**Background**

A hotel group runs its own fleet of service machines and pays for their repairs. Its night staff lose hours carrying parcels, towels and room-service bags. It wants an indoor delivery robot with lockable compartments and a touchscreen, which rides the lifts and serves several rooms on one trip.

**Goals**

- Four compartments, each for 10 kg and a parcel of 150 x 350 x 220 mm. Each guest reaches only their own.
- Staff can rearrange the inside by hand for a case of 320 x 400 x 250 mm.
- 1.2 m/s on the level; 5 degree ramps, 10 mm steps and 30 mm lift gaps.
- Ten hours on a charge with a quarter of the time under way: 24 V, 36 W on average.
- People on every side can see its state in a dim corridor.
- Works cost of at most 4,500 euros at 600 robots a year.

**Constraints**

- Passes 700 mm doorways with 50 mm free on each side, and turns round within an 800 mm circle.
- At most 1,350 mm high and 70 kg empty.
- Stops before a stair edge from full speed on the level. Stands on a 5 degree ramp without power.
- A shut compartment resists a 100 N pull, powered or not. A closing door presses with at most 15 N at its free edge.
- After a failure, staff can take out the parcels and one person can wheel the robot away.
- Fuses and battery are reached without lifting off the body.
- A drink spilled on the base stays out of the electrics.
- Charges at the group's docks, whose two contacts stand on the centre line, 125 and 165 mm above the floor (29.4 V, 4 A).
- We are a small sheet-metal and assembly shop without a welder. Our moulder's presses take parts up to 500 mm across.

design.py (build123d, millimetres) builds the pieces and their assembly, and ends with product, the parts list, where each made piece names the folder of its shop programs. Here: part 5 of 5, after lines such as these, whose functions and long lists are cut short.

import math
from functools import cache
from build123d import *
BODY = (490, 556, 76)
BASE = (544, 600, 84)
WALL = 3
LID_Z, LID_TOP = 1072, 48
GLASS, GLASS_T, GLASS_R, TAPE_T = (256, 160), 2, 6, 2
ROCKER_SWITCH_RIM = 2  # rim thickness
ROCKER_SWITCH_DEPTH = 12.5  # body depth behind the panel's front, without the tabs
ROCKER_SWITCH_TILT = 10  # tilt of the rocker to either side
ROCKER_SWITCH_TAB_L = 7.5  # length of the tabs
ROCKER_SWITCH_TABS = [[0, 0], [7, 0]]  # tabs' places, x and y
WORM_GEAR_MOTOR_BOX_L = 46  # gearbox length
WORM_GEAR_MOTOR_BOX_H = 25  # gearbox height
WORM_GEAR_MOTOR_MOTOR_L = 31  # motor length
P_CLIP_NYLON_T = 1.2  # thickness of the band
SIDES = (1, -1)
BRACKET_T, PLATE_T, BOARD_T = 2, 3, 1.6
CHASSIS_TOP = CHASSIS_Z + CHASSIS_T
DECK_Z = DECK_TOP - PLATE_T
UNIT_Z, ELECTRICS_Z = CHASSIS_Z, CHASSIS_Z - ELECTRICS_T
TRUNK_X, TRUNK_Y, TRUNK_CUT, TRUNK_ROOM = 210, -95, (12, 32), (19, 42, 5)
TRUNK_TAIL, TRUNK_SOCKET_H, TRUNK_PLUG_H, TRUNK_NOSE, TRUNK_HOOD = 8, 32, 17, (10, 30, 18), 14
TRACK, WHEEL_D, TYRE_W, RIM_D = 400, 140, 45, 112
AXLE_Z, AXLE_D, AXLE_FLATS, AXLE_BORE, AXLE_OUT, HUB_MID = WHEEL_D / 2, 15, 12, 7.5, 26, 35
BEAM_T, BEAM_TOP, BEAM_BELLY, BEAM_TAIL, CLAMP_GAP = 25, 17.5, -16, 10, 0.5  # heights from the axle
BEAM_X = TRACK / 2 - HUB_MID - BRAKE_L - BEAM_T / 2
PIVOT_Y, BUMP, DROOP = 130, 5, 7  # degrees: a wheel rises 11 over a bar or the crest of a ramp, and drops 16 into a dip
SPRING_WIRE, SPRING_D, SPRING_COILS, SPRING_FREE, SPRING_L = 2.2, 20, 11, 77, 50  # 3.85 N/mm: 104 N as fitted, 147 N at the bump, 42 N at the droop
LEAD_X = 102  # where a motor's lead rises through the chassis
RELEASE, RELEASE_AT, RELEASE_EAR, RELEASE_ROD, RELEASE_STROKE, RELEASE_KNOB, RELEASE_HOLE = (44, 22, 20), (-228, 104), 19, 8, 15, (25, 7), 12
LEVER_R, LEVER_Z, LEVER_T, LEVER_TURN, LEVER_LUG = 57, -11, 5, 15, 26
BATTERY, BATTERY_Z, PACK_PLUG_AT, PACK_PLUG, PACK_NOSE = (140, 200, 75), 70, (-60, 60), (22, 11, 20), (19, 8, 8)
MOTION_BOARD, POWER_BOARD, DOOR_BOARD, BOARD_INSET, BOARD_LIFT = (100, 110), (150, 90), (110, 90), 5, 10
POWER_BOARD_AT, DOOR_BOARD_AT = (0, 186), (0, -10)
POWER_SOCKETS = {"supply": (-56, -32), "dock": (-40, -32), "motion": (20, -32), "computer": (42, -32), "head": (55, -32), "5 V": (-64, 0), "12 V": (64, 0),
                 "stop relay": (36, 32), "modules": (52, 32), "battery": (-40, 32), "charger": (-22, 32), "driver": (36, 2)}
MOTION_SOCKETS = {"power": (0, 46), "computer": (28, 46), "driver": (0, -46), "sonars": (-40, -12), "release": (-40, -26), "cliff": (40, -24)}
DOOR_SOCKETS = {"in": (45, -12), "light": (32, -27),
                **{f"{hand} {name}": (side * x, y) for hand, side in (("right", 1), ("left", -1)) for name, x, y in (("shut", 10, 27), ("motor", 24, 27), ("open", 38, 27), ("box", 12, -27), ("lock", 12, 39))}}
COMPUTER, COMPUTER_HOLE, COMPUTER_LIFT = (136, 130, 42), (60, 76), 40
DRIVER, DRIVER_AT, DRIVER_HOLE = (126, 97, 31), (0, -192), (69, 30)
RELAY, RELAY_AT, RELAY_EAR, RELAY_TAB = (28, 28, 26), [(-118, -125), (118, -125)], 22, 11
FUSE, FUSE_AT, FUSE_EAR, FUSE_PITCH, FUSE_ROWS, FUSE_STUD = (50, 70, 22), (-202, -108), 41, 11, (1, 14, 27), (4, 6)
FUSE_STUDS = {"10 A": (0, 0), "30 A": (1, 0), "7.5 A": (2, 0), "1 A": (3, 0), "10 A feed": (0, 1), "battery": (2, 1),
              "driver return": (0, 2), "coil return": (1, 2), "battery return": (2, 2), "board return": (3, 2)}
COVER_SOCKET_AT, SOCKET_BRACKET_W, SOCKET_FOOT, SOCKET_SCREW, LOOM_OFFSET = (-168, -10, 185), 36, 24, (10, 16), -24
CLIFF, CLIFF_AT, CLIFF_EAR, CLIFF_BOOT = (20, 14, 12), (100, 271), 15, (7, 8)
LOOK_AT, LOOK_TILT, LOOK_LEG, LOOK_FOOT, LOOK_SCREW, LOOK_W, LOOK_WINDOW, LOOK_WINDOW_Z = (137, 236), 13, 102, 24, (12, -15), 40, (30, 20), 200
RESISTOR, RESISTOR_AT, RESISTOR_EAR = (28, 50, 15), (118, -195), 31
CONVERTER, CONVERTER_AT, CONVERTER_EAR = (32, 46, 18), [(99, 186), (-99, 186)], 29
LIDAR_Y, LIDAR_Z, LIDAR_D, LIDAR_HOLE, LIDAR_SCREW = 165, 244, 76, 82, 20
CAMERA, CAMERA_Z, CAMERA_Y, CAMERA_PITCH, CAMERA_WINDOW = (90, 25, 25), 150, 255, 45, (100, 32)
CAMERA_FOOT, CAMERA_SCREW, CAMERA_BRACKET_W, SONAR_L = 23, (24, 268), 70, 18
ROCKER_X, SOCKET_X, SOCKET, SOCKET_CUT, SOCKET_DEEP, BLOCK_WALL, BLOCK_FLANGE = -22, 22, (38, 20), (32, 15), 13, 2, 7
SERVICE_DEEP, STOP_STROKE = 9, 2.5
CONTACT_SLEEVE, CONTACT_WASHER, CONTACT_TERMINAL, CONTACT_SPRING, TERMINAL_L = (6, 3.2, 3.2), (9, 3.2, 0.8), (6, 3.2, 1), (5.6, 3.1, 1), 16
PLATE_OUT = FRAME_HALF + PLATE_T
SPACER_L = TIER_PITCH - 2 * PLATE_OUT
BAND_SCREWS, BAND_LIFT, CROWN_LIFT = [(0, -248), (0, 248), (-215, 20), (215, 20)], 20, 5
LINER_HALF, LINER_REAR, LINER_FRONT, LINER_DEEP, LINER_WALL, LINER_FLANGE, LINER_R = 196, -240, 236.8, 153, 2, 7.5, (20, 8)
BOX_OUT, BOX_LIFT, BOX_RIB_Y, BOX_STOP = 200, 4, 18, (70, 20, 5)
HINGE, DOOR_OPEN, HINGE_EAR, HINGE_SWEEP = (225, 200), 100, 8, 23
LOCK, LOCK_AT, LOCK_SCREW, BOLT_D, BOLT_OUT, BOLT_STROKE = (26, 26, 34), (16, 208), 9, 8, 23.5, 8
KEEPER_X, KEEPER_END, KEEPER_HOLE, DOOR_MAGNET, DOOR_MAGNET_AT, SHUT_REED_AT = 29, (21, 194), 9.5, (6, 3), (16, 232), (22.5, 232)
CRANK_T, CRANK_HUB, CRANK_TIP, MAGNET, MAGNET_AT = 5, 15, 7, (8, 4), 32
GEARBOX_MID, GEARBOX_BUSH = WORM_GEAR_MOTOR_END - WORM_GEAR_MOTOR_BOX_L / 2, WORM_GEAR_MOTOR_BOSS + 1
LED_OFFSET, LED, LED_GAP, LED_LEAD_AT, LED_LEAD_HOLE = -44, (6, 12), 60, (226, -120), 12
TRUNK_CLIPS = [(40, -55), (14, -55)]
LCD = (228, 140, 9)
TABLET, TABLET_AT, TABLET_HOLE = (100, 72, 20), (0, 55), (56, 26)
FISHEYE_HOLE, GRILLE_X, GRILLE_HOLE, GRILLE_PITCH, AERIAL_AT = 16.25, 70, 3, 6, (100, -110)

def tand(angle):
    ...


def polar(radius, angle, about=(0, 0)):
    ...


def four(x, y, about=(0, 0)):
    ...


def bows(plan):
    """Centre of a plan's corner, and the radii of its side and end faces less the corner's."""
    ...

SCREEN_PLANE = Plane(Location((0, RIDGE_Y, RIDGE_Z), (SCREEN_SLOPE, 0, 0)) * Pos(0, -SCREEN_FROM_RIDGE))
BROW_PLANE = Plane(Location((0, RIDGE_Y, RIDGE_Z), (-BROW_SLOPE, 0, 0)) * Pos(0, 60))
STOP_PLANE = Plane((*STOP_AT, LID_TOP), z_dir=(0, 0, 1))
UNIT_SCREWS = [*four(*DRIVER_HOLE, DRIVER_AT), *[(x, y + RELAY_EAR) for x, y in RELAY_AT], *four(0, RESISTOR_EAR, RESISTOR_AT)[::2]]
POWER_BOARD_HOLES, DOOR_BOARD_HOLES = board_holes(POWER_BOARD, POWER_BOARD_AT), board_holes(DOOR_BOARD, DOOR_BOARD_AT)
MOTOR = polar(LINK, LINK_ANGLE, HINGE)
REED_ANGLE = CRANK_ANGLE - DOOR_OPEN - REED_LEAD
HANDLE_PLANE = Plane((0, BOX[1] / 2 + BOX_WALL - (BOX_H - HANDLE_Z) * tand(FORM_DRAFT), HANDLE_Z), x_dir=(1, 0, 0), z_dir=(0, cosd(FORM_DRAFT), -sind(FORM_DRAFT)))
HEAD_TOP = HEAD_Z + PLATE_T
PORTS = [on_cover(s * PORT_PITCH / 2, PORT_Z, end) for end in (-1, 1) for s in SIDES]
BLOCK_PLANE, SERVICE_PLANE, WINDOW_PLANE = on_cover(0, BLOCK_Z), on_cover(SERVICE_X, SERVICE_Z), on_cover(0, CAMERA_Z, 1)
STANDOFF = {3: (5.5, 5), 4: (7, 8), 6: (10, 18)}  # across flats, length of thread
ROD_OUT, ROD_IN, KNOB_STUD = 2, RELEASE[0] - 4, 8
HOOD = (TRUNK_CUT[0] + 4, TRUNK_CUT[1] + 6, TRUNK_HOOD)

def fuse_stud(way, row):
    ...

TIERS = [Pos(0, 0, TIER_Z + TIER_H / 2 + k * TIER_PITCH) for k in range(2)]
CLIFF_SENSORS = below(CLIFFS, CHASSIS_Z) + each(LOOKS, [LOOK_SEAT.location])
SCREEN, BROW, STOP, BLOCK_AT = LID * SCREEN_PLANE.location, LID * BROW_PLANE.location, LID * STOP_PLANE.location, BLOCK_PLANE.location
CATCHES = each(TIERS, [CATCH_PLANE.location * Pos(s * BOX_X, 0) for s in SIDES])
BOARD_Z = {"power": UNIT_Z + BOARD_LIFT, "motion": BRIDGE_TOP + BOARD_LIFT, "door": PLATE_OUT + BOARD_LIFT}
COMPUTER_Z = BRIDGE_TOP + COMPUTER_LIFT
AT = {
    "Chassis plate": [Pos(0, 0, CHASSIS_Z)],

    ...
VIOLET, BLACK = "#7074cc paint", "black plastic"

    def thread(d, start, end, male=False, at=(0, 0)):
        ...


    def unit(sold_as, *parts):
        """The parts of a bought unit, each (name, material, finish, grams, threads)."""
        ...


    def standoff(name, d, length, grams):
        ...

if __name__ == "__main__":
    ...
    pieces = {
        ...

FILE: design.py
        **unit("hexagon standoff M6 x 50, female-female, 10 across flats, steel", ("Spacer", "steel", "zinc steel", 27, thread(6, 0, STANDOFF[6][1]), thread(6, SPACER_L, SPACER_L - STANDOFF[6][1]))),
        **unit("aluminium round spacer M4 x 5, plain, outside 8", ("Top band sleeve", "aluminium", "aluminium", 0.5)),
        **unit("nylon snap-in cable grommet for a 20 mm hole in a 5 mm panel", ("Grommet", "PA66", BLACK, 1)),
        **unit("nylon snap-in cable grommet for a 12 mm hole in a 3 mm panel", ("LED grommet", "PA66", BLACK, 0.5)),
        **unit("snap-in panel socket, 20 ways, 5 A, keyed, cut-out 12 x 32", ("Cover socket", "PA66", BLACK, 20)),
        **unit("latching cable plug with side entry, 20 ways, 5 A, keyed", ("Cover plug", "PA66", BLACK, 16)),
        **unit("snap-in blind-mate drawer socket, 16 ways, 5 A, keyed, cut-out 12 x 32", ("Trunk socket", "PA66", BLACK, 20)),
        **unit("snap-in blind-mate drawer plug, 16 ways, 5 A, keyed, floating, cut-out 12 x 32", ("Trunk plug", "PA66", BLACK, 20)),
        **unit("cable plug with side entry, 16 ways, 5 A, keyed", ("Head plug", "PA66", BLACK, 16)),
        **standoff("Base board standoff", 3, BOARD_LIFT, 1.8), **standoff("Door board standoff", 3, BOARD_LIFT, 1.8),
        **standoff("Computer standoff", 4, COMPUTER_LIFT, 14), **standoff("Band standoff", 4, BAND_LIFT, 7),
        "Trunk clip": {"bought": "nylon P-clip 6 mm, 10 wide, M4, black", "material": "pa6", "finish": BLACK, "grams": 0.65, "flexible": True},
    }

    # ============================================================ Bodies, joints and drives
    def every(*names):
        return [f"{name}-{n + 1}" for name in names for n in range(len(AT[name]))]

    def share(k, among, *names):
        """The k-th share of the copies of each piece."""
        return [f"{name}-{n + 1}" for name in names for n in range(k * len(AT[name]) // among, (k + 1) * len(AT[name]) // among)]

    def joined(how, many, few):
        """Each copy of one piece to the copy of another that carries it."""
        return [[copy, every(few)[n * len(AT[few]) // len(AT[many])], how] for n, copy in enumerate(every(many))]

    def place(name, k=0):
        return list(AT[name][k].position)

    HANDS = ("right", "left")
    LEAVES = [f"{tier} {hand}" for tier in ("lower", "upper") for hand in HANDS]
    CORNERS = [f"{end} {hand}" for end in ("rear", "front") for hand in HANDS[::-1]]
    HUB_FIXED = ("Hub axle", "Hub stator", "Hub winding", "Hub encoder", "Hub brake", "Hub bearing inner")
    HUB_TURNING = ("Hub rotor", "Hub magnets", "Hub end plate", "Hub tyre", "Hub brake disc", "Hub bearing outer")
    CLUTCH = ("Clutch hub", "Clutch set screw", "Clutch lining", "Clutch plate", "Clutch spring", "Clutch nut")
    DOOR_FRAMES = [f"{hand.title()} door frame-{tier}" for tier in (1, 2) for hand in HANDS]
    X, Y, Z = [1, 0, 0], [0, 1, 0], [0, 0, 1]
    minus = lambda way: [-v for v in way]

    bodies, joints, drives, stops, loops, springs, couples = {"frame": ["Chassis plate-1"]}, [], [], [], [], [], []
    opened = lambda *leaves: {f"{leaf} {part}": end for part, end in (("bolt", BOLT_STROKE), ("door", DOOR_OPEN)) for leaf in leaves}
    bodies["brake release"] = every("Release rod", "Release knob")
    joints.append({"name": "brake release", "type": "slide", "on": "frame", "moves": "brake release", "at": place("Release rod"), "axis": minus(X),
                   "range": [0, RELEASE_STROKE], "holds_by": every("Brake release", "Release rod")})
    for k, hand in enumerate(HANDS):
        bodies[f"{hand} rocker"] = [*share(k, 2, "Rocker", "Pivot bush", "Axle cap", "Cap screw", "Stop pin", "Bump washer", "Droop washer", "Backing washer", *HUB_FIXED), *share(2 * k, 4, "Spring seat")]
        bodies[f"{hand} wheel"], bodies[f"{hand} brake lever"] = share(k, 2, *HUB_TURNING), share(k, 2, "Hub brake lever")
        joints += [{"name": f"{hand} suspension", "type": "hinge", "on": "frame", "moves": f"{hand} rocker", "at": place("Clevis", k), "axis": minus(X), "range": [-DROOP, BUMP]},
                   {"name": f"{hand} wheel", "type": "hinge", "on": f"{hand} rocker", "moves": f"{hand} wheel", "at": [SIDES[k] * TRACK / 2, 0, AXLE_Z], "axis": minus(X)},
                   {"name": f"{hand} brake lever", "type": "hinge", "on": f"{hand} rocker", "moves": f"{hand} brake lever", "at": place("Hub brake", k), "axis": minus(X), "range": [0, LEVER_TURN]}]
        stops += [{"joint": f"{hand} suspension", "at": at, "between": [f"{end} washer-{k + 1}", "Chassis plate-1"]} for end, at in (("Bump", BUMP), ("Droop", -DROOP))]
        foot = place("Wheel spring", k)
        springs.append({"copy": f"Wheel spring-{k + 1}", "from": [f"{hand} rocker", foot], "to": ["frame", [*foot[:2], foot[2] + SPRING_L]]})
        couples.append({"follows": f"{hand} brake lever", "drive": "brake release", "ratio": LEVER_TURN / RELEASE_STROKE, "cable": True})
        drives.append({"joint": f"{hand} wheel", "by": share(k, 2, "Hub stator", "Hub magnets"), "rated": 8.5, "peak": 25.5, "speed": 980, "brake": True})
    for k, corner in enumerate(CORNERS):
        bodies[f"{corner} fork"], bodies[f"{corner} castor wheel"] = share(k, 4, "Castor fork"), share(k, 4, "Castor wheel")
        joints += [{"name": f"{corner} swivel", "type": "hinge", "on": "frame", "moves": f"{corner} fork", "at": place("Castor fork", k), "axis": Z},
                   {"name": f"{corner} castor wheel", "type": "hinge", "on": f"{corner} fork", "moves": f"{corner} castor wheel", "at": place("Castor wheel", k), "axis": minus(X)}]

    for k, leaf in enumerate(LEAVES):
        axis, swing = [0, 0, -SIDES[k % 2]], {"range": [0, DOOR_OPEN], "after": {f"{leaf} bolt": BOLT_STROKE}}
        bodies[f"{leaf} door"] = [DOOR_FRAMES[k], *share(k, 4, "Door skin", "Door screw", "Hinge bush", "Arm pin", "Arm pin nut", "Door magnet", "Door buffer")]
        bodies[f"{leaf} crank"] = share(k, 4, "Door motor shaft", *CLUTCH, "Crank", "Crank magnet", "Crank pin")
        bodies[f"{leaf} link"] = share(k, 4, "Link", "Link bush")
        bodies[f"{leaf} box"] = share(k, 4, "Box", "Strike", "Handle", "Handle screw")
        bodies[f"{leaf} bolt"] = share(k, 4, "Lock bolt")
        joints += [{"name": f"{leaf} bolt", "type": "slide", "on": "frame", "moves": f"{leaf} bolt", "at": place("Lock", k), "axis": Z, "range": [0, BOLT_STROKE]},
                   {"name": f"{leaf} door", "type": "hinge", "on": "frame", "moves": f"{leaf} door", "at": place("Hinge pin", k), "axis": axis, **swing},
                   {"name": f"{leaf} crank", "type": "hinge", "on": "frame", "moves": f"{leaf} crank", "at": place("Crank", k), "axis": axis, **swing},
                   {"name": f"{leaf} link", "type": "hinge", "on": f"{leaf} crank", "moves": f"{leaf} link", "at": place("Crank pin", k), "axis": minus(axis), **swing},
                   {"name": f"{leaf} box", "type": "slide", "on": "frame", "moves": f"{leaf} box", "at": place("Box", k), "axis": Y, "range": [0, BOX_OUT], "lifts_off": True,
                    "after": opened(leaf), "holds_by": share(k, 4, "Box catch", "Strike")}]
        loops.append({"between": [f"{leaf} link", f"{leaf} door"], "at": place("Arm pin", k), "axis": Z})
        stops += [{"joint": f"{leaf} box", "at": 0, "between": share(k, 4, "Strike", "Box catch")}, {"joint": f"{leaf} box", "at": BOX_OUT, "between": share(k, 4, "Box", "Box stop")},
                  {"joint": f"{leaf} door", "at": DOOR_OPEN, "between": share(k, 4, "Crank", "Door stop")}]
        # The gearmotor turns the crank, which the door follows 1:1; its worm holds the open door, and its bridge limits it to 1.1 N m
        drives.append({"joint": f"{leaf} door", "by": share(k, 4, "Door gearbox", "Door motor shaft"), "rated": 1, "peak": 2, "speed": 48, "brake": False})
        drives.append({"joint": f"{leaf} bolt", "by": share(k, 4, "Lock", "Lock bolt"), "rated": 4, "peak": 4, "speed": 200, "brake": False})
    for k, tier in enumerate(("lower", "upper")):
        bodies[f"{tier} partition"] = share(k, 2, "Partition", "Hold-down")
        joints.append({"name": f"{tier} partition", "type": "slide", "on": "frame", "moves": f"{tier} partition", "at": place("Partition", k), "axis": Y,
                       "range": [0, BODY[1]], "comes_out": True, "after": opened(*LEAVES[2 * k:2 * k + 2])})
        stops.append({"joint": f"{tier} partition", "at": 0, "between": share(k, 2, "Partition", "Liner floor")})
    bodies["lidar"] = ["Lidar rotor-1"]
    joints.append({"name": "lidar", "type": "hinge", "on": "frame", "moves": "lidar", "at": place("Lidar rotor"), "axis": Z})
    drives.append({"joint": "lidar", "by": ["Lidar base-1", "Lidar rotor-1"], "rated": 0.005, "peak": 0.01, "speed": 3600, "brake": False})
    bodies["main switch"], bodies["stop button"] = ["Main switch rocker-1"], ["Stop button head-1"]
    joints += [{"name": "main switch", "type": "hinge", "on": "frame", "moves": "main switch", "at": list((AT["Main switch"][0] * Pos(0, 0, ROCKER_SWITCH_RIM / 2)).position),
                "axis": list(BLOCK_PLANE.y_dir), "range": [0, 2 * ROCKER_SWITCH_TILT], "holds_by": every("Main switch", "Main switch rocker")},
               {"name": "stop button", "type": "slide", "on": "frame", "moves": "stop button", "at": place("Stop button"), "axis": list(-STOP_PLANE.z_dir),
                "range": [0, STOP_STROKE], "holds_by": every("Stop button", "Stop button head")}]

    joins = [
        *joined("press", "Pivot bush", "Rocker"), *joined("press", "Clevis dowel", "Clevis"), *joined("press", "Link bush", "Link"),
        *[[bush, DOOR_FRAMES[n // 2], "press"] for n, bush in enumerate(every("Hinge bush"))],
        *[[f"{name}-{k + 1}", frame, how] for k, frame in enumerate(DOOR_FRAMES) for name, how in (("Arm pin nut", "press"), ("Door magnet", "glue"), ("Door buffer", "glue"))],
        *joined("press", "Droop washer", "Stop pin"), *joined("press", "Bump washer", "Stop pin"),
        *[[*pair, "press"] for k in range(2) for pair in zip(share(k, 2, "Spring seat"), share(k, 2, "Rocker", "Spring tower"))],
        *joined("press", "Battery plug", "Battery"), ["Head plug-1", "Trunk socket-3", "press"], *joined("press", "Cover plug", "Cover socket"),
        *joined("snap", "Cover socket", "Socket bracket"), ["LED grommet-1", "Floor plate-2", "snap"],
        *joined("snap", "Sonar", "Base cover"), *joined("snap", "Service port", "Base cover"),
        *joined("press", "Castor nut", "Chassis plate"), *joined("press", "Deck nut", "Deck"), *joined("press", "Hatch nut", "Hatch bracket"),
        *[[nut, "Top plate-2", "press"] for nut in every("Top band nut")], *joined("press", "Trunk clip nut", "Head plate"), *joined("press", "Lid nut", "Lid bracket"),
        *joined("snap", "Main switch", "Charging block"), *joined("snap", "Charge socket", "Charging block"),
        *joined("snap", "Grommet", "Chassis plate"), *joined("snap", "Trunk plug", "Floor plate"), *[[*pair, "snap"] for pair in zip(every("Trunk socket"), every("Trunk riser", "Top plate"))],
        *joined("glue", "Finger guard", "Side shell"), *joined("glue", "Box stop", "Liner floor"), *joined("glue", "Hold-down", "Partition"),
        *[[*pair, "glue"] for k in range(2) for pair in zip(share(k, 2, "Partition channel"), share(k, 2, "Liner floor", "Liner roof"))],
        *joined("glue", "Charging block", "Base cover"), *joined("glue", "Camera window", "Base cover"), *joined("glue", "Battery pad", "Battery bridge"),
        *joined("glue", "Cliff window", "Base cover"), *joined("glue", "Lidar gasket", "Deck"),
        *joined("glue", "Liner roof", "Liner floor"), *joined("glue", "Bezel", "Liner roof"), *joined("glue", "Bezel", "Liner floor"), *joined("glue", "Door seal", "Bezel"),
        *joined("glue", "Box catch", "Liner floor"), *joined("glue", "Strike", "Box"), *joined("glue", "Crank magnet", "Crank"), *joined("glue", "LED strip", "Light band"),
        *joined("glue", "Screen tape", "Lid"), *joined("glue", "Screen glass", "Screen tape"), *joined("glue", "Speaker", "Lid"), *joined("glue", "Aerial", "Lid"), *joined("glue", "Lid bracket", "Lid"),
        *joined("glue", "Clutch nut", "Clutch hub"),  # thread locker keeps the clutch's setting
    ]

    # ============================================================ Order of assembly
    def put(copies, way=None, travel=40):
        return {"put": list(copies), **({"from": [round(v, 4) for v in way], "travel": travel} if way else {})}

    def singly(name, copies=None, travel=40, way=1):
        """One step for each copy, along its own z."""
        return [put([copy], Plane(AT[name][int(copy.rpartition("-")[2]) - 1]).z_dir * way, travel) for copy in copies or every(name)]

    def group(name, steps, way=None, travel=40, **more):
        return [{"group": name, "steps": steps}, {**put([f"@{name}"], way, travel), **more}]

    def castor(k):
        return put(share(k, 4, "Castor plate", "Castor fork", "Castor wheel"), minus(Z))

    def suspension(k):
        of = lambda *names: share(k, 2, *names)
        out = [SIDES[k], 0, 0]
        return [*group(f"{HANDS[k]} drive", [
            put(of("Rocker")), *singly("Pivot bush", of("Pivot bush")), put(of("Spring seat")[:1], Z),
            put(of(*HUB_FIXED, *HUB_TURNING, "Hub brake lever"), out, 60), put(of("Axle cap"), minus(Z)), put(of("Cap screw"), minus(Z)),
            *group(f"{HANDS[k]} clevis", [put(of("Clevis")), put(of("Clevis dowel"), Z)], Z, 80), put(of("Pivot pin"), out, 70),
        ], minus(Z), 80), put(of("Clevis screw"), Z), put(of("Bump washer"), minus(out)),
            *group(f"{HANDS[k]} stop pin", [put(of("Stop pin")), put(of("Backing washer"), minus(Z), 50), put(of("Droop washer"), minus(Z), 50)], Z, 50),
            put(of("Wheel spring"), Z), *group(f"{HANDS[k]} tower", [put(of("Spring tower")), put(of("Spring seat")[1:], minus(Z))], Z, 50), put(of("Tower screw"), Z)]

    def module(k):
        of = lambda *names: share(k, 2, *names)
        doors = [step for n in (2 * k, 2 * k + 1) for step in group(f"{LEAVES[n]} door", [
            put([DOOR_FRAMES[n]]), put(share(n, 4, "Arm pin nut"), minus(Z)), put(share(n, 4, "Door magnet"), Z), put(share(n, 4, "Door buffer"), minus(Y)),
            put(share(n, 4, "Hinge bush"), minus(Z)), put(share(n, 4, "Hinge post"), Z), put(share(n, 4, "Hinge bolt"), minus(Z)), put(share(n, 4, "Hinge pin"), minus(Z)),
            put(share(n, 4, "Door skin"), Y, 120), put(share(n, 4, "Door screw"), minus(Y))], Y, 130, aside={f"Lock bolt-{n + 1}": [0, 0, BOLT_STROKE]})]
        linkage = [step for n in (2 * k, 2 * k + 1) for step in [
            *group(f"{LEAVES[n]} crank", [
                put(share(n, 4, "Clutch hub")), *singly("Clutch set screw", share(n, 4, "Clutch set screw"), 15), put(share(n, 4, "Clutch lining")[:1], minus(Z)),
                put(share(n, 4, "Crank"), minus(Z)), put(share(n, 4, "Clutch lining")[1:], minus(Z)), put(share(n, 4, "Clutch plate"), minus(Z)),
                *[put([disc], minus(Z)) for disc in share(n, 4, "Clutch spring")], put(share(n, 4, "Clutch nut"), minus(Z)), put(share(n, 4, "Crank magnet"), Z)], minus(Z), 30),
            *group(f"{LEAVES[n]} link", [put(share(n, 4, "Link")), put(share(n, 4, "Link bush"), minus(Z))], minus(Z), 30)]]
        boxes = [step for n in (2 * k, 2 * k + 1) for step in group(f"{LEAVES[n]} box", [
            put(share(n, 4, "Box")), put(share(n, 4, "Strike"), minus(Y)), put(share(n, 4, "Handle"), HANDLE_PLANE.z_dir), put(share(n, 4, "Handle screw"), -HANDLE_PLANE.z_dir)],
            path=[[0, BOX_OUT - 5, 0], [0, 0, BOX_LIFT], [0, 330, 0]])]
        rails = [step for n in range(4 * k, 4 * k + 4) for step in group(f"rail {n + 1}", [put(share(n, 8, "Rail")), put(share(n, 8, "Rail screw"), Z)], path=[[0, 0, 14], [0, 500, 0]])]
        flanks = [step for n, out in zip((2 * k, 2 * k + 1), (X, minus(X))) for step in [
            *group(f"{LEAVES[n]} flank", [put(share(n, 4, "Side shell")), put(share(n, 4, "Finger guard"), minus(out))], out), put(share(n, 4, "Side shell screw"), minus(out))]]
        bands = [put(["Lower trim-1"], minus(Z)), put(every("Trim screw"), minus(Z))] if k == 0 else [
            put(["Middle band-1"], minus(Z)), *group("light band", [put(["Light band-1"]), put(["LED strip-1"], minus(Z))], minus(Z), 40), put(every("Band screw"), minus(Z))]
        return [put(of("Tie rod"), Z), *group(f"module {k + 1}", [
            put(of("Floor plate")), *[put(every("LED grommet"), Z)] * k, put(of("Band standoff"), minus(Z)), put(of("Band standoff screw"), Z),
            put(of("Trunk plug"), minus(Z)), put(of("Upright"), Z), put(of("Floor screw"), minus(Z)),
            *group(f"door drives {k + 1}", [
                put(of("Top plate")), *[put(every("Top band nut"), minus(Z))] * k, put(of("Door stop"), minus(Z)), put(of("Door stop screw"), Z),
                put(of("Hinge plate"), Z), put(of("Hinge plate screw"), minus(Z)),
                put([f"Trunk socket-{k + 2}"], Z), *[put(share(n, 4, "Door gearbox", "Door motor", "Door motor tags", "Door motor shaft"), Z) for n in (2 * k, 2 * k + 1)],
                put(of("Motor screw"), minus(Z)), *linkage, put(of("Crank pin"), minus(Z)),
                put(of("End switch")[:2], Z), put(of("End switch screw")[:4], Z), put(of("End switch")[2:], minus(Z)), put(of("End switch screw")[4:], minus(Z)),
                *[put(share(n, 4, "Lock", "Lock bolt"), Z) for n in (2 * k, 2 * k + 1)], put(of("Lock screw"), minus(Z)),
                put(of("Door board standoff"), Z), put(of("Door standoff screw"), minus(Z)), put(of("Door board"), Z), put(of("Door board screw"), Z)], Z, 60),
            put(of("Top screw"), Z),  # the module's length of the trunk and the LED strip's lead are laid now, in the open frame
            put(of("Rear shell"), minus(Y), 120), put(of("Rear shell screw"), Y), *flanks,
            *group(f"liner {k + 1}", [
                put(of("Liner floor")), put(of("Box catch"), Y), put(of("Box stop") + of("Partition channel")[:1], Z),
                *group(f"roof {k + 1}", [put(of("Liner roof")), put(of("Partition channel")[1:], minus(Z))], Z), put(of("Bezel"), Y), put(of("Door seal"), Y)], Y, 560),
            *rails, put(of("Rail nut"), minus(Z)),
            *group(f"partition {k + 1}", [put(of("Partition")), put(of("Hold-down")[:1], X), put(of("Hold-down")[1:], minus(X))], Y, 560),
            *boxes, *doors, put(of("Hinge post screw"), Z), put(of("Hinge pin screw"), minus(Z)), put(of("Arm pin"), Z), *bands,
        ], Z, 420), put(of("Spacer"), Z)]

    rear, screen_way, brow_way = list(BLOCK_PLANE.z_dir), list(SCREEN_PLANE.z_dir), list(BROW_PLANE.z_dir)
    order = [
        put(["Chassis plate-1"]), put(every("Castor nut"), Z), *map(castor, range(4)), put(every("Castor screw"), minus(Z), 100),
        put(every("Pillar"), Z), put(every("Pillar screw"), minus(Z)), put(every("Grommet"), Z), *suspension(0), *suspension(1),
        put(every("Fuse block", "Converter 12 V", "Converter 5 V"), Z), put(every("Brake release", "Release rod"), Z), put(every("Unit screw")[len(UNIT_SCREWS):], Z),
        put(every("Cliff bracket"), Z), put(every("Cliff bracket screw"), Z), *singly("Cliff sensor"), *singly("Cliff sensor screw"),
        *[step for k, angle in enumerate(every("Hatch bracket")) for step in group(angle.lower(), [put([angle]), *singly("Hatch nut", share(k, 2, "Hatch nut"))], Z)], put(every("Hatch bracket screw"), Z),
        put(["Camera bracket-1"], Z), put(every("Camera bracket screw"), Z), put(["Depth camera-1"], Y), put(every("Camera screw"), minus(Y)),
        *group("deck", [
            put(["Deck-1"]), put(every("Deck nut"), minus(Z)), put(["Riser gasket-1"], Z), put(["Trunk riser-1"], Z), put(every("Riser screw"), Z), put(["Trunk socket-1"], Z),
            put(["Socket bracket-1"], minus(Z)), put(every("Socket bracket washer"), minus(Z)), put(every("Socket bracket screw"), minus(Z)), *singly("Cover socket"),
            *group("lidar unit", [put(["Lidar bracket-1"]), put(every("Lidar base", "Lidar rotor"), Z), put(every("Lidar screw"), minus(Z))], minus(Z), 60),
            put(every("Lidar bracket washer"), minus(Z)), put(every("Lidar bracket screw"), minus(Z)), put(["Lidar gasket-1"], Z)], Z, 120),
        put(every("Slot post"), Z),
        *group("electrics", [
            put(["Electrics plate-1"]), put(every("Wheel driver", "Relay", "Brake resistor"), Z), put(every("Unit screw")[:len(UNIT_SCREWS)], Z),
            *group("bridge", [put(["Battery bridge-1"]), put(["Battery pad-1"], minus(Z)), put(every("Base board standoff")[len(POWER_BOARD_HOLES):] + every("Computer standoff"), Z),
                              put(every("Motion standoff screw", "Computer standoff screw"), minus(Z))], Z, 60),
            put(every("Bridge screw"), Z), put(every("Base board standoff")[:len(POWER_BOARD_HOLES)], Z), put(every("Power standoff screw"), minus(Z)),
            put(every("Power board", "Motion board"), Z, 60), put(every("Base board screw"), Z), put(["Navigation computer-1"], Z), put(every("Computer screw"), Z)], minus(Z), 200),
        put(every("Electrics screw"), minus(Z)), put(["Battery-1"], minus(Z), 100), put(["Battery tray-1"], minus(Z), 60), put(every("Tray screw"), minus(Z)),
        # The base is wired now, through its open flanks; the cover's loom is clipped along its wall on the bench
        *group("base cover", [
            put(["Base cover-1"]), put(["Charging block-1"], minus(rear)), put(every("Main switch", "Main switch rocker"), rear), put(["Charge socket-1"], rear),
            *[step for name in ("Contact bar", "Contact sleeve", "Contact washer", "Contact screw", "Ring terminal", "Terminal washer", "Terminal screw") for step in singly(name)],
            *[put(share(k, 4, "Sonar", "Sonar ring"), plane.z_dir) for k, plane in enumerate(PORTS)], *singly("Service port"), *singly("Camera window"), *singly("Cliff window")], Z, 300),
        put(every("Cover screw"), Z), *singly("Cover plug", travel=20), *singly("Release knob"), put(["Slot screen-1"], Z, 70), put(every("Slot screen screw"), Z),
        *module(0), *module(1),
        put(every("Top band sleeve"), Z), put(["Top band-1"], Z, 70), put(every("Top band screw"), Z), put(["Head plug-1"], Z),
        *group("head plate", [put(["Head plate-1"]), put(every("Trunk clip nut"), minus(Z))], Z, 40), put(every("Head screw"), Z),
        put(every("Screen computer", "Screen computer fan"), Z), put(every("Screen computer screw"), Z), put(every("Trunk clip"), Z), put(every("Trunk clip screw"), Z),
        *group("lid", [
            put(["Lid-1"]), *[step for k, strap in enumerate(every("Lid bracket")) for step in group(strap.lower(), [put([strap]), *singly("Lid nut", share(k, 4, "Lid nut"), 8)], minus(Z), 60)],
            put(every("Stop button", "Stop button head"), Z), *singly("Stop button nut"),
            put(["Fisheye camera-1"], brow_way), put(["Fisheye nut-1"], minus(brow_way)), put(["Speaker-1"], minus(brow_way)), put(every("Aerial"), minus(Z)),
            put(["Screen tape-1"], screen_way), put(every("Screen glass", "Display"), screen_way)], Z, 150),
        *singly("Lid screw"), *singly("Battery plug", travel=20), *singly("Hatch"), *singly("Hatch screw"),
    ]

    # ============================================================ Cables
    # Rails
    #   24 V, 30 A   battery, 21 to 29.4 V: XT90 plug, the fuse block's feed bar, fuse of 30 A, main relay of 80 A, in 6 mm2; all that works hangs behind that relay
    #   24 V, 25 A   drive rail: main relay, stop relay of 80 A, wheel driver with its braking resistor. The driver draws 16 A at full power and is set to 25 A at most;
    #                each motor takes 15 A, and 30 A at its peak, at low speed.
    #                The motion board sees the rail dead (else the stop relay is welded), switches the fused precharge on, and closes the relay once the rail has risen;
    #                after 0.3 s it switches the precharge off, whether the rail has risen or not
    #   24 V, 10 A   main relay, in 6 mm2 to the fuse of 10 A, power board
    #   24 V, 1 A    feed bar, fuse of 1 A, main switch, coil of the main relay
    #   24 V, 3 A    stop rail: power board, first contact of the stop button, coil of the stop relay, wheel brakes, door bridges; the second contact tells the motion board
    #   24 V, 2 A    door boards' logic, the bolts and the LED strip, through the module trunk, with CAN
    #   12 V, 5 A    converter: navigation computer, and by the head trunk the screen computer with its fan, display and speaker
    #    5 V, 5 A    converter: motion board, sonars and cliff sensors; lidar and cameras take theirs from USB
    #   29.4 V, 4 A  charging: the contact bars by the dock relay and a diode, the charge socket by a diode, then the fuse of 7.5 A, the feed bar and the battery, ahead of the main relay.
    #                Bars and socket are dead to the outside, neither can hold the robot on, and a flat or switched-off robot charges by the socket
    # Drivers and inputs
    #   hub motors, their encoders and brakes: wheel driver, by the lead through each axle; the driver hangs on the motion board's CAN.
    #   Its brake outputs draw on the stop rail, so the stop button, the main switch or a lost supply closes the brakes; the release knob opens them, and its contact tells the motion board
    #   door motors: two bridges on each door board, limited to 0.36 A; the board reads their current and reverses a door that meets something
    #   bolts and their contacts, end switches, box contacts and LED strip: the same board
    #   sonars and cliff sensors: the motion board's RS485; lidar, depth camera and service port: navigation computer; fisheye camera and aerials: screen computer
    #   main switch, contact bars, charge socket, sonars and service port: one loom along the cover's wall, to the cover's plug behind the hatch
    #   stop button: four wires of the trunk, in one sheath with the head's 12 V; a trunk plug that comes loose stops the robot too
    # On each board, only sockets with the same pin-out take the same plug
    # Each lead ends in a keyed plug, and the looms are tied with slack to lower the electrics plate; the small plugs, ties and slack are not drawn
    RED, DARK, GREY, YELLOW, BLUE = "red plastic", "black rubber", "grey plastic", "yellow plastic", "blue plastic"
    POWER_D, FEED_D, WIRE_D, THIN_D, SIGNAL_D, DATA_D, TRUNK_D, LEAD_D = 5, 3, 2, 1.6, 2.4, 4, 5, 6
    BEND = 3.3  # diameters

    def cable(d, finish, *corners, radius=0):
        """A cable from the first point to the last, bent round each corner between."""
        points = [Vector(corner) for corner in corners]
        runs = [(b - a).normalized() for a, b in zip(points, points[1:])]
        marks = [(points[0], runs[0])]
        for point, a, b in zip(points[1:], runs, runs[1:]):
            reach = max((radius or BEND * d) * tand(a.get_angle(b) / 2), d)
            marks += [(point - a * reach, a), (point + b * reach, b)]
        return {"d": d, "finish": finish, "through": [["frame", [round(v, 2) for v in point], [round(v, 3) for v in way]] for point, way in marks + [(points[-1], runs[-1])]]}

    def rising(end, z, pin=0):
        """From an upright terminal to the height of its lane."""
        return [(end[0] + pin, end[1], end[2]), (end[0] + pin, end[1], z)]

    def falling(end, z, pin=0):
        return rising(end, z, pin)[::-1]

    def leaving(at, x, deep, run):
        """From the back of a panel unit, straight inward."""
        return [(at * Pos(x, 0, -deep)).position, (at * Pos(x, 0, -deep - run)).position]

    def sockets(places, about, z):
        return {name: (about[0] + x, about[1] + y, z + BOARD_T) for name, (x, y) in places.items()}

    power, motion = sockets(POWER_SOCKETS, POWER_BOARD_AT, BOARD_Z["power"]), sockets(MOTION_SOCKETS, (0, 0), BOARD_Z["motion"])
    main_tabs, stop_tabs = ([(x, y, UNIT_Z + RELAY[2] + RELAY_TAB) for x, y in four(8, 8, at)] for at in RELAY_AT)
    ways = {name: tuple((AT["Fuse block"][0] * Pos(fuse_stud(*stud)) * Pos(0, 0, FUSE_STUD[1])).position) for name, stud in FUSE_STUDS.items()}
    terminal = (0, DRIVER_AT[1] + DRIVER[1] / 2 - 8, UNIT_Z + DRIVER[2] + 8)
    PORT_Y, JACK_Z = COMPUTER[1] / 2 + 2, COMPUTER_Z + 18
    LANE_X, LOW, MID, HIGH, RISER_Y = 113, 152, 167, 183, -271
    switch = [leaving(BLOCK_AT, ROCKER_X + x, ROCKER_SWITCH_DEPTH + ROCKER_SWITCH_TAB_L, 8) for x, _ in ROCKER_SWITCH_TABS]
    bars = [[(at * Pos(TERMINAL_L + run, 0, 2.3)).position for run in (0, 16)] for at in AT["Ring terminal"]]
    charge = [leaving(BLOCK_AT, SOCKET_X + s * 4, SOCKET_DEEP + 7, 11) for s in SIDES]
    pack = [leaving(AT["Battery plug"][0], s * 5.5, -PACK_PLUG[2], -12) for s in SIDES]

    # The cover's leads lie one above the other, from the rear round to its plug; each goes on from the socket at the same height
    LOOM = ("switch", "coil", "charger -", "charger +", "dock -", "dock +", "sonars", "service")
    pole = {name: COVER_SOCKET_AT[2] + 3.5 * (n - len(LOOM) // 2) for n, name in enumerate(LOOM)}
    HOOD_X, TAIL_X = place("Cover plug")[0] - TRUNK_HOOD / 2, COVER_SOCKET_AT[0] + TRUNK_TAIL

    def round_cover(end, z, offset=LOOM_OFFSET):
        """Inside the cover's wall, from the middle of its rear (end -1) or front round the left corner."""
        x, y, *_ = bows(BASE)
        return [(-60, end * (BASE[1] / 2 + offset), z), *[(*polar(BASE[2] + offset, 180 - end * angle, (-x, end * y)), z) for angle in (85, 45, 5)]]

    def to_plug(name):
        return [*round_cover(-1, pole[name]), *[(HOOD_X, COVER_SOCKET_AT[1] - run, pole[name]) for run in (70, HOOD[0] / 2)]]

    def from_socket(name, x):
        return [(TAIL_X, COVER_SOCKET_AT[1], pole[name]), (x, COVER_SOCKET_AT[1], pole[name])]

    def sideways(name, x):
        """From a side-entry socket of the motion board, out to x."""
        return [(run, motion[name][1], motion[name][2] + 2) for run in (motion[name][0], x)]

    cables = [
        # Battery, fuse block, main relay, stop relay and wheel driver
        *[cable(POWER_D, colour, *lead, *falling(ways[stud], 162)) for lead, colour, stud in zip(pack, (RED, DARK), ("battery", "battery return"))],
        cable(POWER_D, RED, *rising(ways["30 A"], 156), *falling(main_tabs[0], 156)),
        cable(POWER_D, RED, *rising(main_tabs[1], 157), *falling(stop_tabs[0], 157)),
        cable(POWER_D, RED, *rising(stop_tabs[1], MID), (60, -185, MID), *falling(terminal, MID, 12)),
        cable(POWER_D, DARK, *rising(ways["driver return"], 163), (-130, -170, 163), (-42, -170, 163), *falling(terminal, 163, -12)),
        *[cable(SIGNAL_D, GREY, (RESISTOR_AT[0] - RESISTOR[0] / 2, y, UNIT_Z + 8), (DRIVER[0] / 2, y, UNIT_Z + 8)) for y in (RESISTOR_AT[1] - 5, RESISTOR_AT[1] + 5)],
        # Main switch and the main relay's coil
        *[cable(WIRE_D, colour, *lead, (lead[1].X, RISER_Y, 114), *to_plug(name)) for lead, colour, name in zip(switch, (RED, YELLOW), LOOM)],
        cable(WIRE_D, RED, *from_socket("switch", -150), (-150, -60, pole["switch"]), *falling(ways["1 A"], 150)),
        cable(WIRE_D, YELLOW, *from_socket("coil", -145), *falling(main_tabs[2], pole["coil"])),
        cable(WIRE_D, DARK, *rising(main_tabs[3], 150), *falling(ways["coil return"], 150)),
        # Power board: supply, charging, converters
        cable(POWER_D, RED, *rising(main_tabs[1], MID, -2), *falling(ways["10 A feed"], MID)),
        cable(FEED_D, RED, *rising(ways["10 A"], MID), (-LANE_X, -40, MID), (-LANE_X, 90, MID), *falling(power["supply"], MID, -2)),
        cable(FEED_D, DARK, *rising(ways["board return"], 173), (-LANE_X, -30, 173), (-LANE_X, 90, 173), *falling(power["supply"], 173, 2)),
        cable(FEED_D, RED, *rising(ways["7.5 A"], 160), (-LANE_X, -30, 160), (-LANE_X, 120, 160), *falling(power["battery"], 160, -2)),
        *[cable(FEED_D, colour, *lead, *to_plug(name)) for lead, colour, name in zip(bars, (DARK, RED), ("dock -", "dock +"))],
        *[cable(FEED_D, colour, *lead, (lead[1].X, RISER_Y, z), (-40, RISER_Y, z), *to_plug(name))
          for lead, colour, z, name in zip(charge, (RED, DARK), (114, 110), ("charger +", "charger -"))],
        *[cable(FEED_D, colour, *from_socket(f"{name} {sign}", -125), (-125, 110, pole[f"{name} {sign}"]), *falling(power[name], pole[f"{name} {sign}"], pin))
          for name in ("dock", "charger") for sign, colour, pin in (("+", RED, -2), ("-", DARK, 2))],
        *[cable(TRUNK_D, DARK, *rising((x, y, CHASSIS_TOP + CONVERTER[2]), LOW), *falling(power[rail], LOW)) for (x, y), rail in zip(CONVERTER_AT, ("12 V", "5 V"))],
        # Stop circuit, with the driver's precharge and the brakes' supply
        *[cable(THIN_D, colour, *rising(tab, z), (LANE_X, -80, z), (LANE_X, 130, z), *falling(power["stop relay"], z, pin)) for tab, colour, z, pin in zip(stop_tabs[2:], (YELLOW, DARK), (162, 159), (-1, 1))],
        cable(FEED_D, YELLOW, *rising(power["driver"], MID), (85, 130, MID), (85, -120, 174), *falling(terminal, 174, 4)),
        # Motion board and navigation computer
        cable(DATA_D, DARK, *rising(power["computer"], JACK_Z), (36, 110, JACK_Z), (36, PORT_Y, JACK_Z)),
        cable(TRUNK_D, GREY, *rising(power["motion"], 188), *falling(motion["power"], 188)),
        cable(DATA_D, GREY, *rising(motion["computer"], HIGH), (28, 100, HIGH), (12, 100, JACK_Z), (12, PORT_Y, JACK_Z)),
        cable(FEED_D, GREY, *rising(motion["driver"], HIGH), *falling(terminal, HIGH, -3)),
        cable(DATA_D, DARK, (-12, PORT_Y, JACK_Z), (-12, 110, JACK_Z), *falling((0, LIDAR_Y, LIDAR_Z), JACK_Z)),
        cable(DATA_D, DARK, (-36, PORT_Y, JACK_Z), (-36, 100, JACK_Z), (-70, 180, JACK_Z), *[(x, CAMERA_Y + CAMERA[2] / 2, CAMERA_Z) for x in (-70, -CAMERA[0] / 2)]),
        cable(DATA_D, DARK, *leaving(SERVICE_PLANE.location, 0, SERVICE_DEEP, 20), (0, -265, 225), *to_plug("service")),
        cable(DATA_D, DARK, *from_socket("service", -125), (-125, -100, JACK_Z), (12, -100, JACK_Z), (12, -PORT_Y, JACK_Z)),
        cable(SIGNAL_D, GREY, *sideways("release", -90), (-90, 75, LOW), *falling((*RELEASE_AT, CHASSIS_TOP + RELEASE[2]), LOW)),
        # The sonars' bus
        cable(FEED_D, GREY, *from_socket("sonars", -140), *sideways("sonars", -80)[::-1]),
        cable(FEED_D, GREY, *leaving(PORTS[1].location, -3, SONAR_L, 20), *to_plug("sonars")),
        cable(FEED_D, GREY, *leaving(PORTS[3].location, 3, SONAR_L, 16), *round_cover(1, 232, LOOM_OFFSET - 12), *[(HOOD_X, COVER_SOCKET_AT[1] + run, pole["sonars"]) for run in (70, HOOD[0] / 2)]),
        *[cable(FEED_D, GREY, *leaving(first.location, -3 * end, SONAR_L, 16), *leaving(second.location, 0, SONAR_L, 16)[::-1]) for end, (first, second) in ((-1, PORTS[1::-1]), (1, PORTS[:1:-1]))],
    ]

    # The cliff sensors' bus runs to the tail and to the nose, and from each sensor to the next; their leads leave at the back, through chassis or bracket
    back = lambda k, x: leaving(CLIFF_SENSORS[k], x, CLIFF_BOOT[1], 18)
    right, left = [(x, LOOK_AT[1], LOOK_WINDOW_Z) for x in (CLIFF_AT[0], -CLIFF_AT[0])]  # beside a bracket
    cables += [cable(SIGNAL_D, GREY, *sideways("cliff", 92), (92, -235, MID), *back(1, 1.5)[::-1]), cable(SIGNAL_D, GREY, *sideways("cliff", 120), (120, 190, MID), *back(3, 1.5)[::-1]),
               *[cable(SIGNAL_D, GREY, *back(k, -1.5), *way, *back(n, 1.5)[::-1]) for k, n, *way in ((1, 0), (3, 4, right), (4, 5), (5, 2, left))]]

    # Motor leads, with a free loop for the rocker's travel, and the brakes' Bowden cables; the right one crosses under the deck
    lever_x, lever_z, pull_x, pull_z = place("Hub brake")[0] + LEVER_Z, AXLE_Z + LEVER_R, RELEASE_AT[0] + RELEASE[0] / 2, place("Release rod")[2]
    crossing = [(-lever_x, RELEASE_AT[1] + 5, pull_z), *[(x, RELEASE_AT[1] + 5, DECK_Z - 12) for x in (-lever_x, lever_x)], (lever_x, RELEASE_AT[1] + 5, lever_z)]
    for side, hand, way in zip(SIDES, HANDS, (crossing, [(-lever_x, RELEASE_AT[1] - 5, pull_z)])):
        lead = cable(LEAD_D, DARK, (side * (BEAM_X + BEAM_T / 2 - AXLE_OUT), 0, AXLE_Z), *rising((side * LEAD_X, 0, AXLE_Z), HIGH), (side * LEAD_X, -105, HIGH), *falling(terminal, HIGH, side * 42))
        lead["through"][:5] = [[f"{hand} rocker", *mark[1:]] for mark in lead["through"][:3]] + [[f"{hand} rocker", [side * LEAD_X, 0, CHASSIS_TOP + 10], Z]]
        sheath = cable(DATA_D, DARK, (pull_x, *way[0][1:]), *way, (side * lever_x, LEVER_LUG + LEVER_T / 2, lever_z), radius=40)
        sheath["through"][-1] = [f"{hand} rocker", sheath["through"][-1][1], minus(Y)]
        core = [["brake release", [pull_x - RELEASE[0] + ROD_IN, RELEASE_AT[1], pull_z], X], *sheath["through"][1:], [f"{hand} brake lever", [side * lever_x, 4, lever_z], minus(Y)]]
        cables += [lead, sheath, {"d": THIN_D, "finish": "steel", "through": core}]

    # The trunk's strands lie side by side in each connector: 12 V with the stop button's wires, Ethernet, the module bus, and its branch to the door board.
    # They take 15 of the 16 ways: 12 V two, stop button four, Ethernet four, and the module bus five (24 V, stop rail, return and CAN)
    STRANDS = [TRUNK_Y + 7.5 * (n - 1.5) for n in range(4)]
    HEAD_LANE, HEAD_REAR, HEAD_FRONT = HEAD_TOP + 12, TABLET_AT[1] - TABLET[1] / 2, TABLET_AT[1] + TABLET[1] / 2
    starts = [[*rising(power["head"], 202), (88, 90, 202), (88, STRANDS[0], 202)], [(36, -PORT_Y, JACK_Z), (36, STRANDS[1], JACK_Z)], [*rising(power["modules"], 224), (LEAD_X, 90, 224), (LEAD_X, STRANDS[2], 224)]]
    for y, colour, start in zip(STRANDS, (DARK, BLUE, DARK), starts):
        cables += [cable(LEAD_D, colour, *start, *falling((TRUNK_X, y, place("Trunk socket")[2] - TRUNK_TAIL), start[-1][2])),
                   *[cable(LEAD_D, colour, *[(TRUNK_X, y, tier.position.Z + s * (TRUNK_TAIL - PLATE_OUT)) for s in SIDES]) for tier in TIERS]]

    for k, tier in enumerate(TIERS):
        z = tier.position.Z
        top = z + PLATE_OUT
        door = sockets(DOOR_SOCKETS, DOOR_BOARD_AT, z + BOARD_Z["door"])
        if k == 1:  # the LED strip's lead stays in its own module: through the floor's grommet, and up beside the trunk
            end_x, end_z, run_z = BODY[0] / 2 + LED_OFFSET - LED[0], place("LED strip")[2] - LED[1] / 2, z - PLATE_OUT - 13
            cables.append(cable(SIGNAL_D, BLUE, (end_x, TRUNK_Y - LED_GAP / 2, end_z), *rising((end_x, TRUNK_Y - 15, end_z), run_z), (end_x + 10, LED_LEAD_AT[1] - 3, run_z),
                                *rising((*LED_LEAD_AT, run_z), top - 17), (160, LED_LEAD_AT[1], top - 17), (110, LED_LEAD_AT[1], top + 26), *falling(door["light"], top + 26)))
        y = STRANDS[3]
        cables.append(cable(LEAD_D, DARK, *rising((TRUNK_X, y, z - PLATE_OUT + TRUNK_TAIL), top - 17), (160, y, top - 17), (110, y, top + 38), *falling(door["in"], top + 38)))
        for side, hand in zip(SIDES, HANDS):
            at = lambda point, rise: (side * point[0], point[1], top + rise)
            tag_y, tag_rise = MOTOR[1] + GEARBOX_MID - WORM_GEAR_MOTOR_BOX_L / 2 - WORM_GEAR_MOTOR_MOTOR_L - 8, WORM_GEAR_MOTOR_BOX_H / 2
            for s, colour in zip(SIDES, (RED, DARK)):
                cables.append(cable(THIN_D, colour, *[at((MOTOR[0] + s * 8, tag_y - run), tag_rise) for run in (0, 12)], *falling(door[f"{hand} motor"], top + 26 + s, side * s)))
            reed = [at(polar(run, REED_ANGLE - 90, polar(MAGNET_AT, REED_ANGLE, MOTOR)), 3) for run in (11.5, 28)]
            under = [at(point, -PLATE_T - 3) for point in ((SHUT_REED_AT[0] - 11.5, SHUT_REED_AT[1]), (2.5, SHUT_REED_AT[1]), (2.5, 170))]
            behind = LINER_REAR - LINER_FLANGE - 7
            cables += [cable(SIGNAL_D, GREY, *under, at((2.5, 110), 32), *falling(door[f"{hand} shut"], top + 32)),
                       cable(SIGNAL_D, GREY, *reed, at((140, 55), 12), *falling(door[f"{hand} open"], top + 26)),
                       cable(FEED_D, YELLOW, at((LOCK_AT[0], LOCK_AT[1] - LOCK[1] / 2), 26), *falling(door[f"{hand} lock"], top + 26)),
                       cable(SIGNAL_D, GREY, *leaving(CATCHES[2 * k + (side < 0)], 0, 0, 21), (side * 20, behind, z - 40), at((20, behind), -18), at((20, -140), -18), at((20, -110), 26), *falling(door[f"{hand} box"], top + 26))]

    # Head trunk (12 V and Ethernet), from its plug to two clips on the head plate, and the head's own leads
    clip_z, hood_z = HEAD_TOP + P_CLIP_NYLON_T + LEAD_D / 2, place("Head plug")[2] + TRUNK_HOOD / 2
    for y, colour, (lane, clip_y) in zip(STRANDS, (DARK, BLUE), TRUNK_CLIPS[::-1]):
        cables.append(cable(LEAD_D, colour, (TRUNK_X - TRUNK_CUT[0] / 2 - 2, y, hood_z), (140, y, hood_z), (90, y, clip_z), (lane, y, clip_z), (lane, clip_y + 20, clip_z),
                            *[(lane, run, HEAD_LANE) for run in (0, HEAD_REAR)]))
    aerial_z = LID_Z + LID_TOP - WALL - 0.8
    cables += [
        cable(DATA_D, YELLOW, *[(x, STRANDS[2], hood_z) for x in (TRUNK_X - TRUNK_CUT[0] / 2 - 2, 140)], *leaving(STOP, 0, 28, 16)[::-1]),
        cable(FEED_D, GREY, (-TABLET[0] / 2, TABLET_AT[1], HEAD_LANE), (-75, TABLET_AT[1], HEAD_LANE), *leaving(SCREEN, -75, GLASS_T + LCD[2], 15)[::-1]),
        cable(FEED_D, DARK, *leaving(BROW, 0, 24, 30), (0, HEAD_FRONT + 20, HEAD_LANE), (0, HEAD_FRONT, HEAD_LANE)),
        cable(SIGNAL_D, RED, *leaving(BROW, -GRILLE_X, WALL + 18, 25), (-35, HEAD_FRONT + 20, HEAD_LANE), (-35, HEAD_FRONT, HEAD_LANE)),
        cable(THIN_D, RED, *[(x, TABLET_AT[1], HEAD_TOP + TABLET[2] + 5) for x in (20, 62)], *[(x, TABLET_AT[1], HEAD_LANE - 2) for x in (62, TABLET[0] / 2)]),
        *[cable(1.2, DARK, *[(s * AERIAL_AT[0], AERIAL_AT[1] + run, aerial_z) for run in (40, 50)], *[(s * 46, run, HEAD_LANE + 4) for run in (0, HEAD_REAR)]) for s in SIDES],
    ]

    doors_at = lambda angle: {f"{leaf} door": angle for leaf in LEAVES}
    bolts_at = lambda lift: {f"{leaf} bolt": lift for leaf in LEAVES}
    product = {
        "name": "Hotel delivery robot with four compartments",
        "yearly": 600,
        "pieces": pieces,
        "bodies": bodies,
        "joins": joins,
        "joints": joints,
        "stops": stops,
        "loops": loops,
        "springs": springs,
        "couples": couples,
        "drives": drives,
        "cables": cables,
        "order": order,
        "rolls": {"along": Y, "wheels": [*[[f"{hand} wheel", f"Hub tyre-{k + 1}"] for k, hand in enumerate(HANDS)], *[[f"{corner} castor wheel", f"Castor wheel-{k + 1}"] for k, corner in enumerate(CORNERS)]]},
        "tools": [{"on": f"Box-{k + 1}", "at": place("Box", k), "payload_kg": 10} for k in range(4)],
        "carries": [{"on": [box], "newtons": 98} for box in every("Box")],
        "show": [
            {"move": {"main switch": 2 * ROCKER_SWITCH_TILT}, "seconds": 0.2},
            {"move": {"roll": 500, "lidar": 3600}, "seconds": 1},
            {"move": bolts_at(BOLT_STROKE), "seconds": 0.2},
            {"light": True, "move": doors_at(DOOR_OPEN), "seconds": 2},
            {"move": {"upper right box": BOX_OUT, "lower left box": BOX_OUT}, "seconds": 0.6},
            {"move": {"upper right box": 0, "lower left box": 0}, "seconds": 0.6},
            {"move": doors_at(0), "seconds": 2},
            {"move": bolts_at(0), "seconds": 0.2},
            {"move": {"roll": 0, "lidar": 7200, **{f"{corner} swivel": 180 for corner in CORNERS}}, "seconds": 1},
        ],
        # Waiting, with brakes shut and lidar, cameras, display and light asleep, it takes about 20 W; under way, about 80 W.
        "spec": {"size": [BASE[0], BASE[1], 1200], "grams": 55000, "volts": 24, "watts": 36, "run_hours": 10},
    }
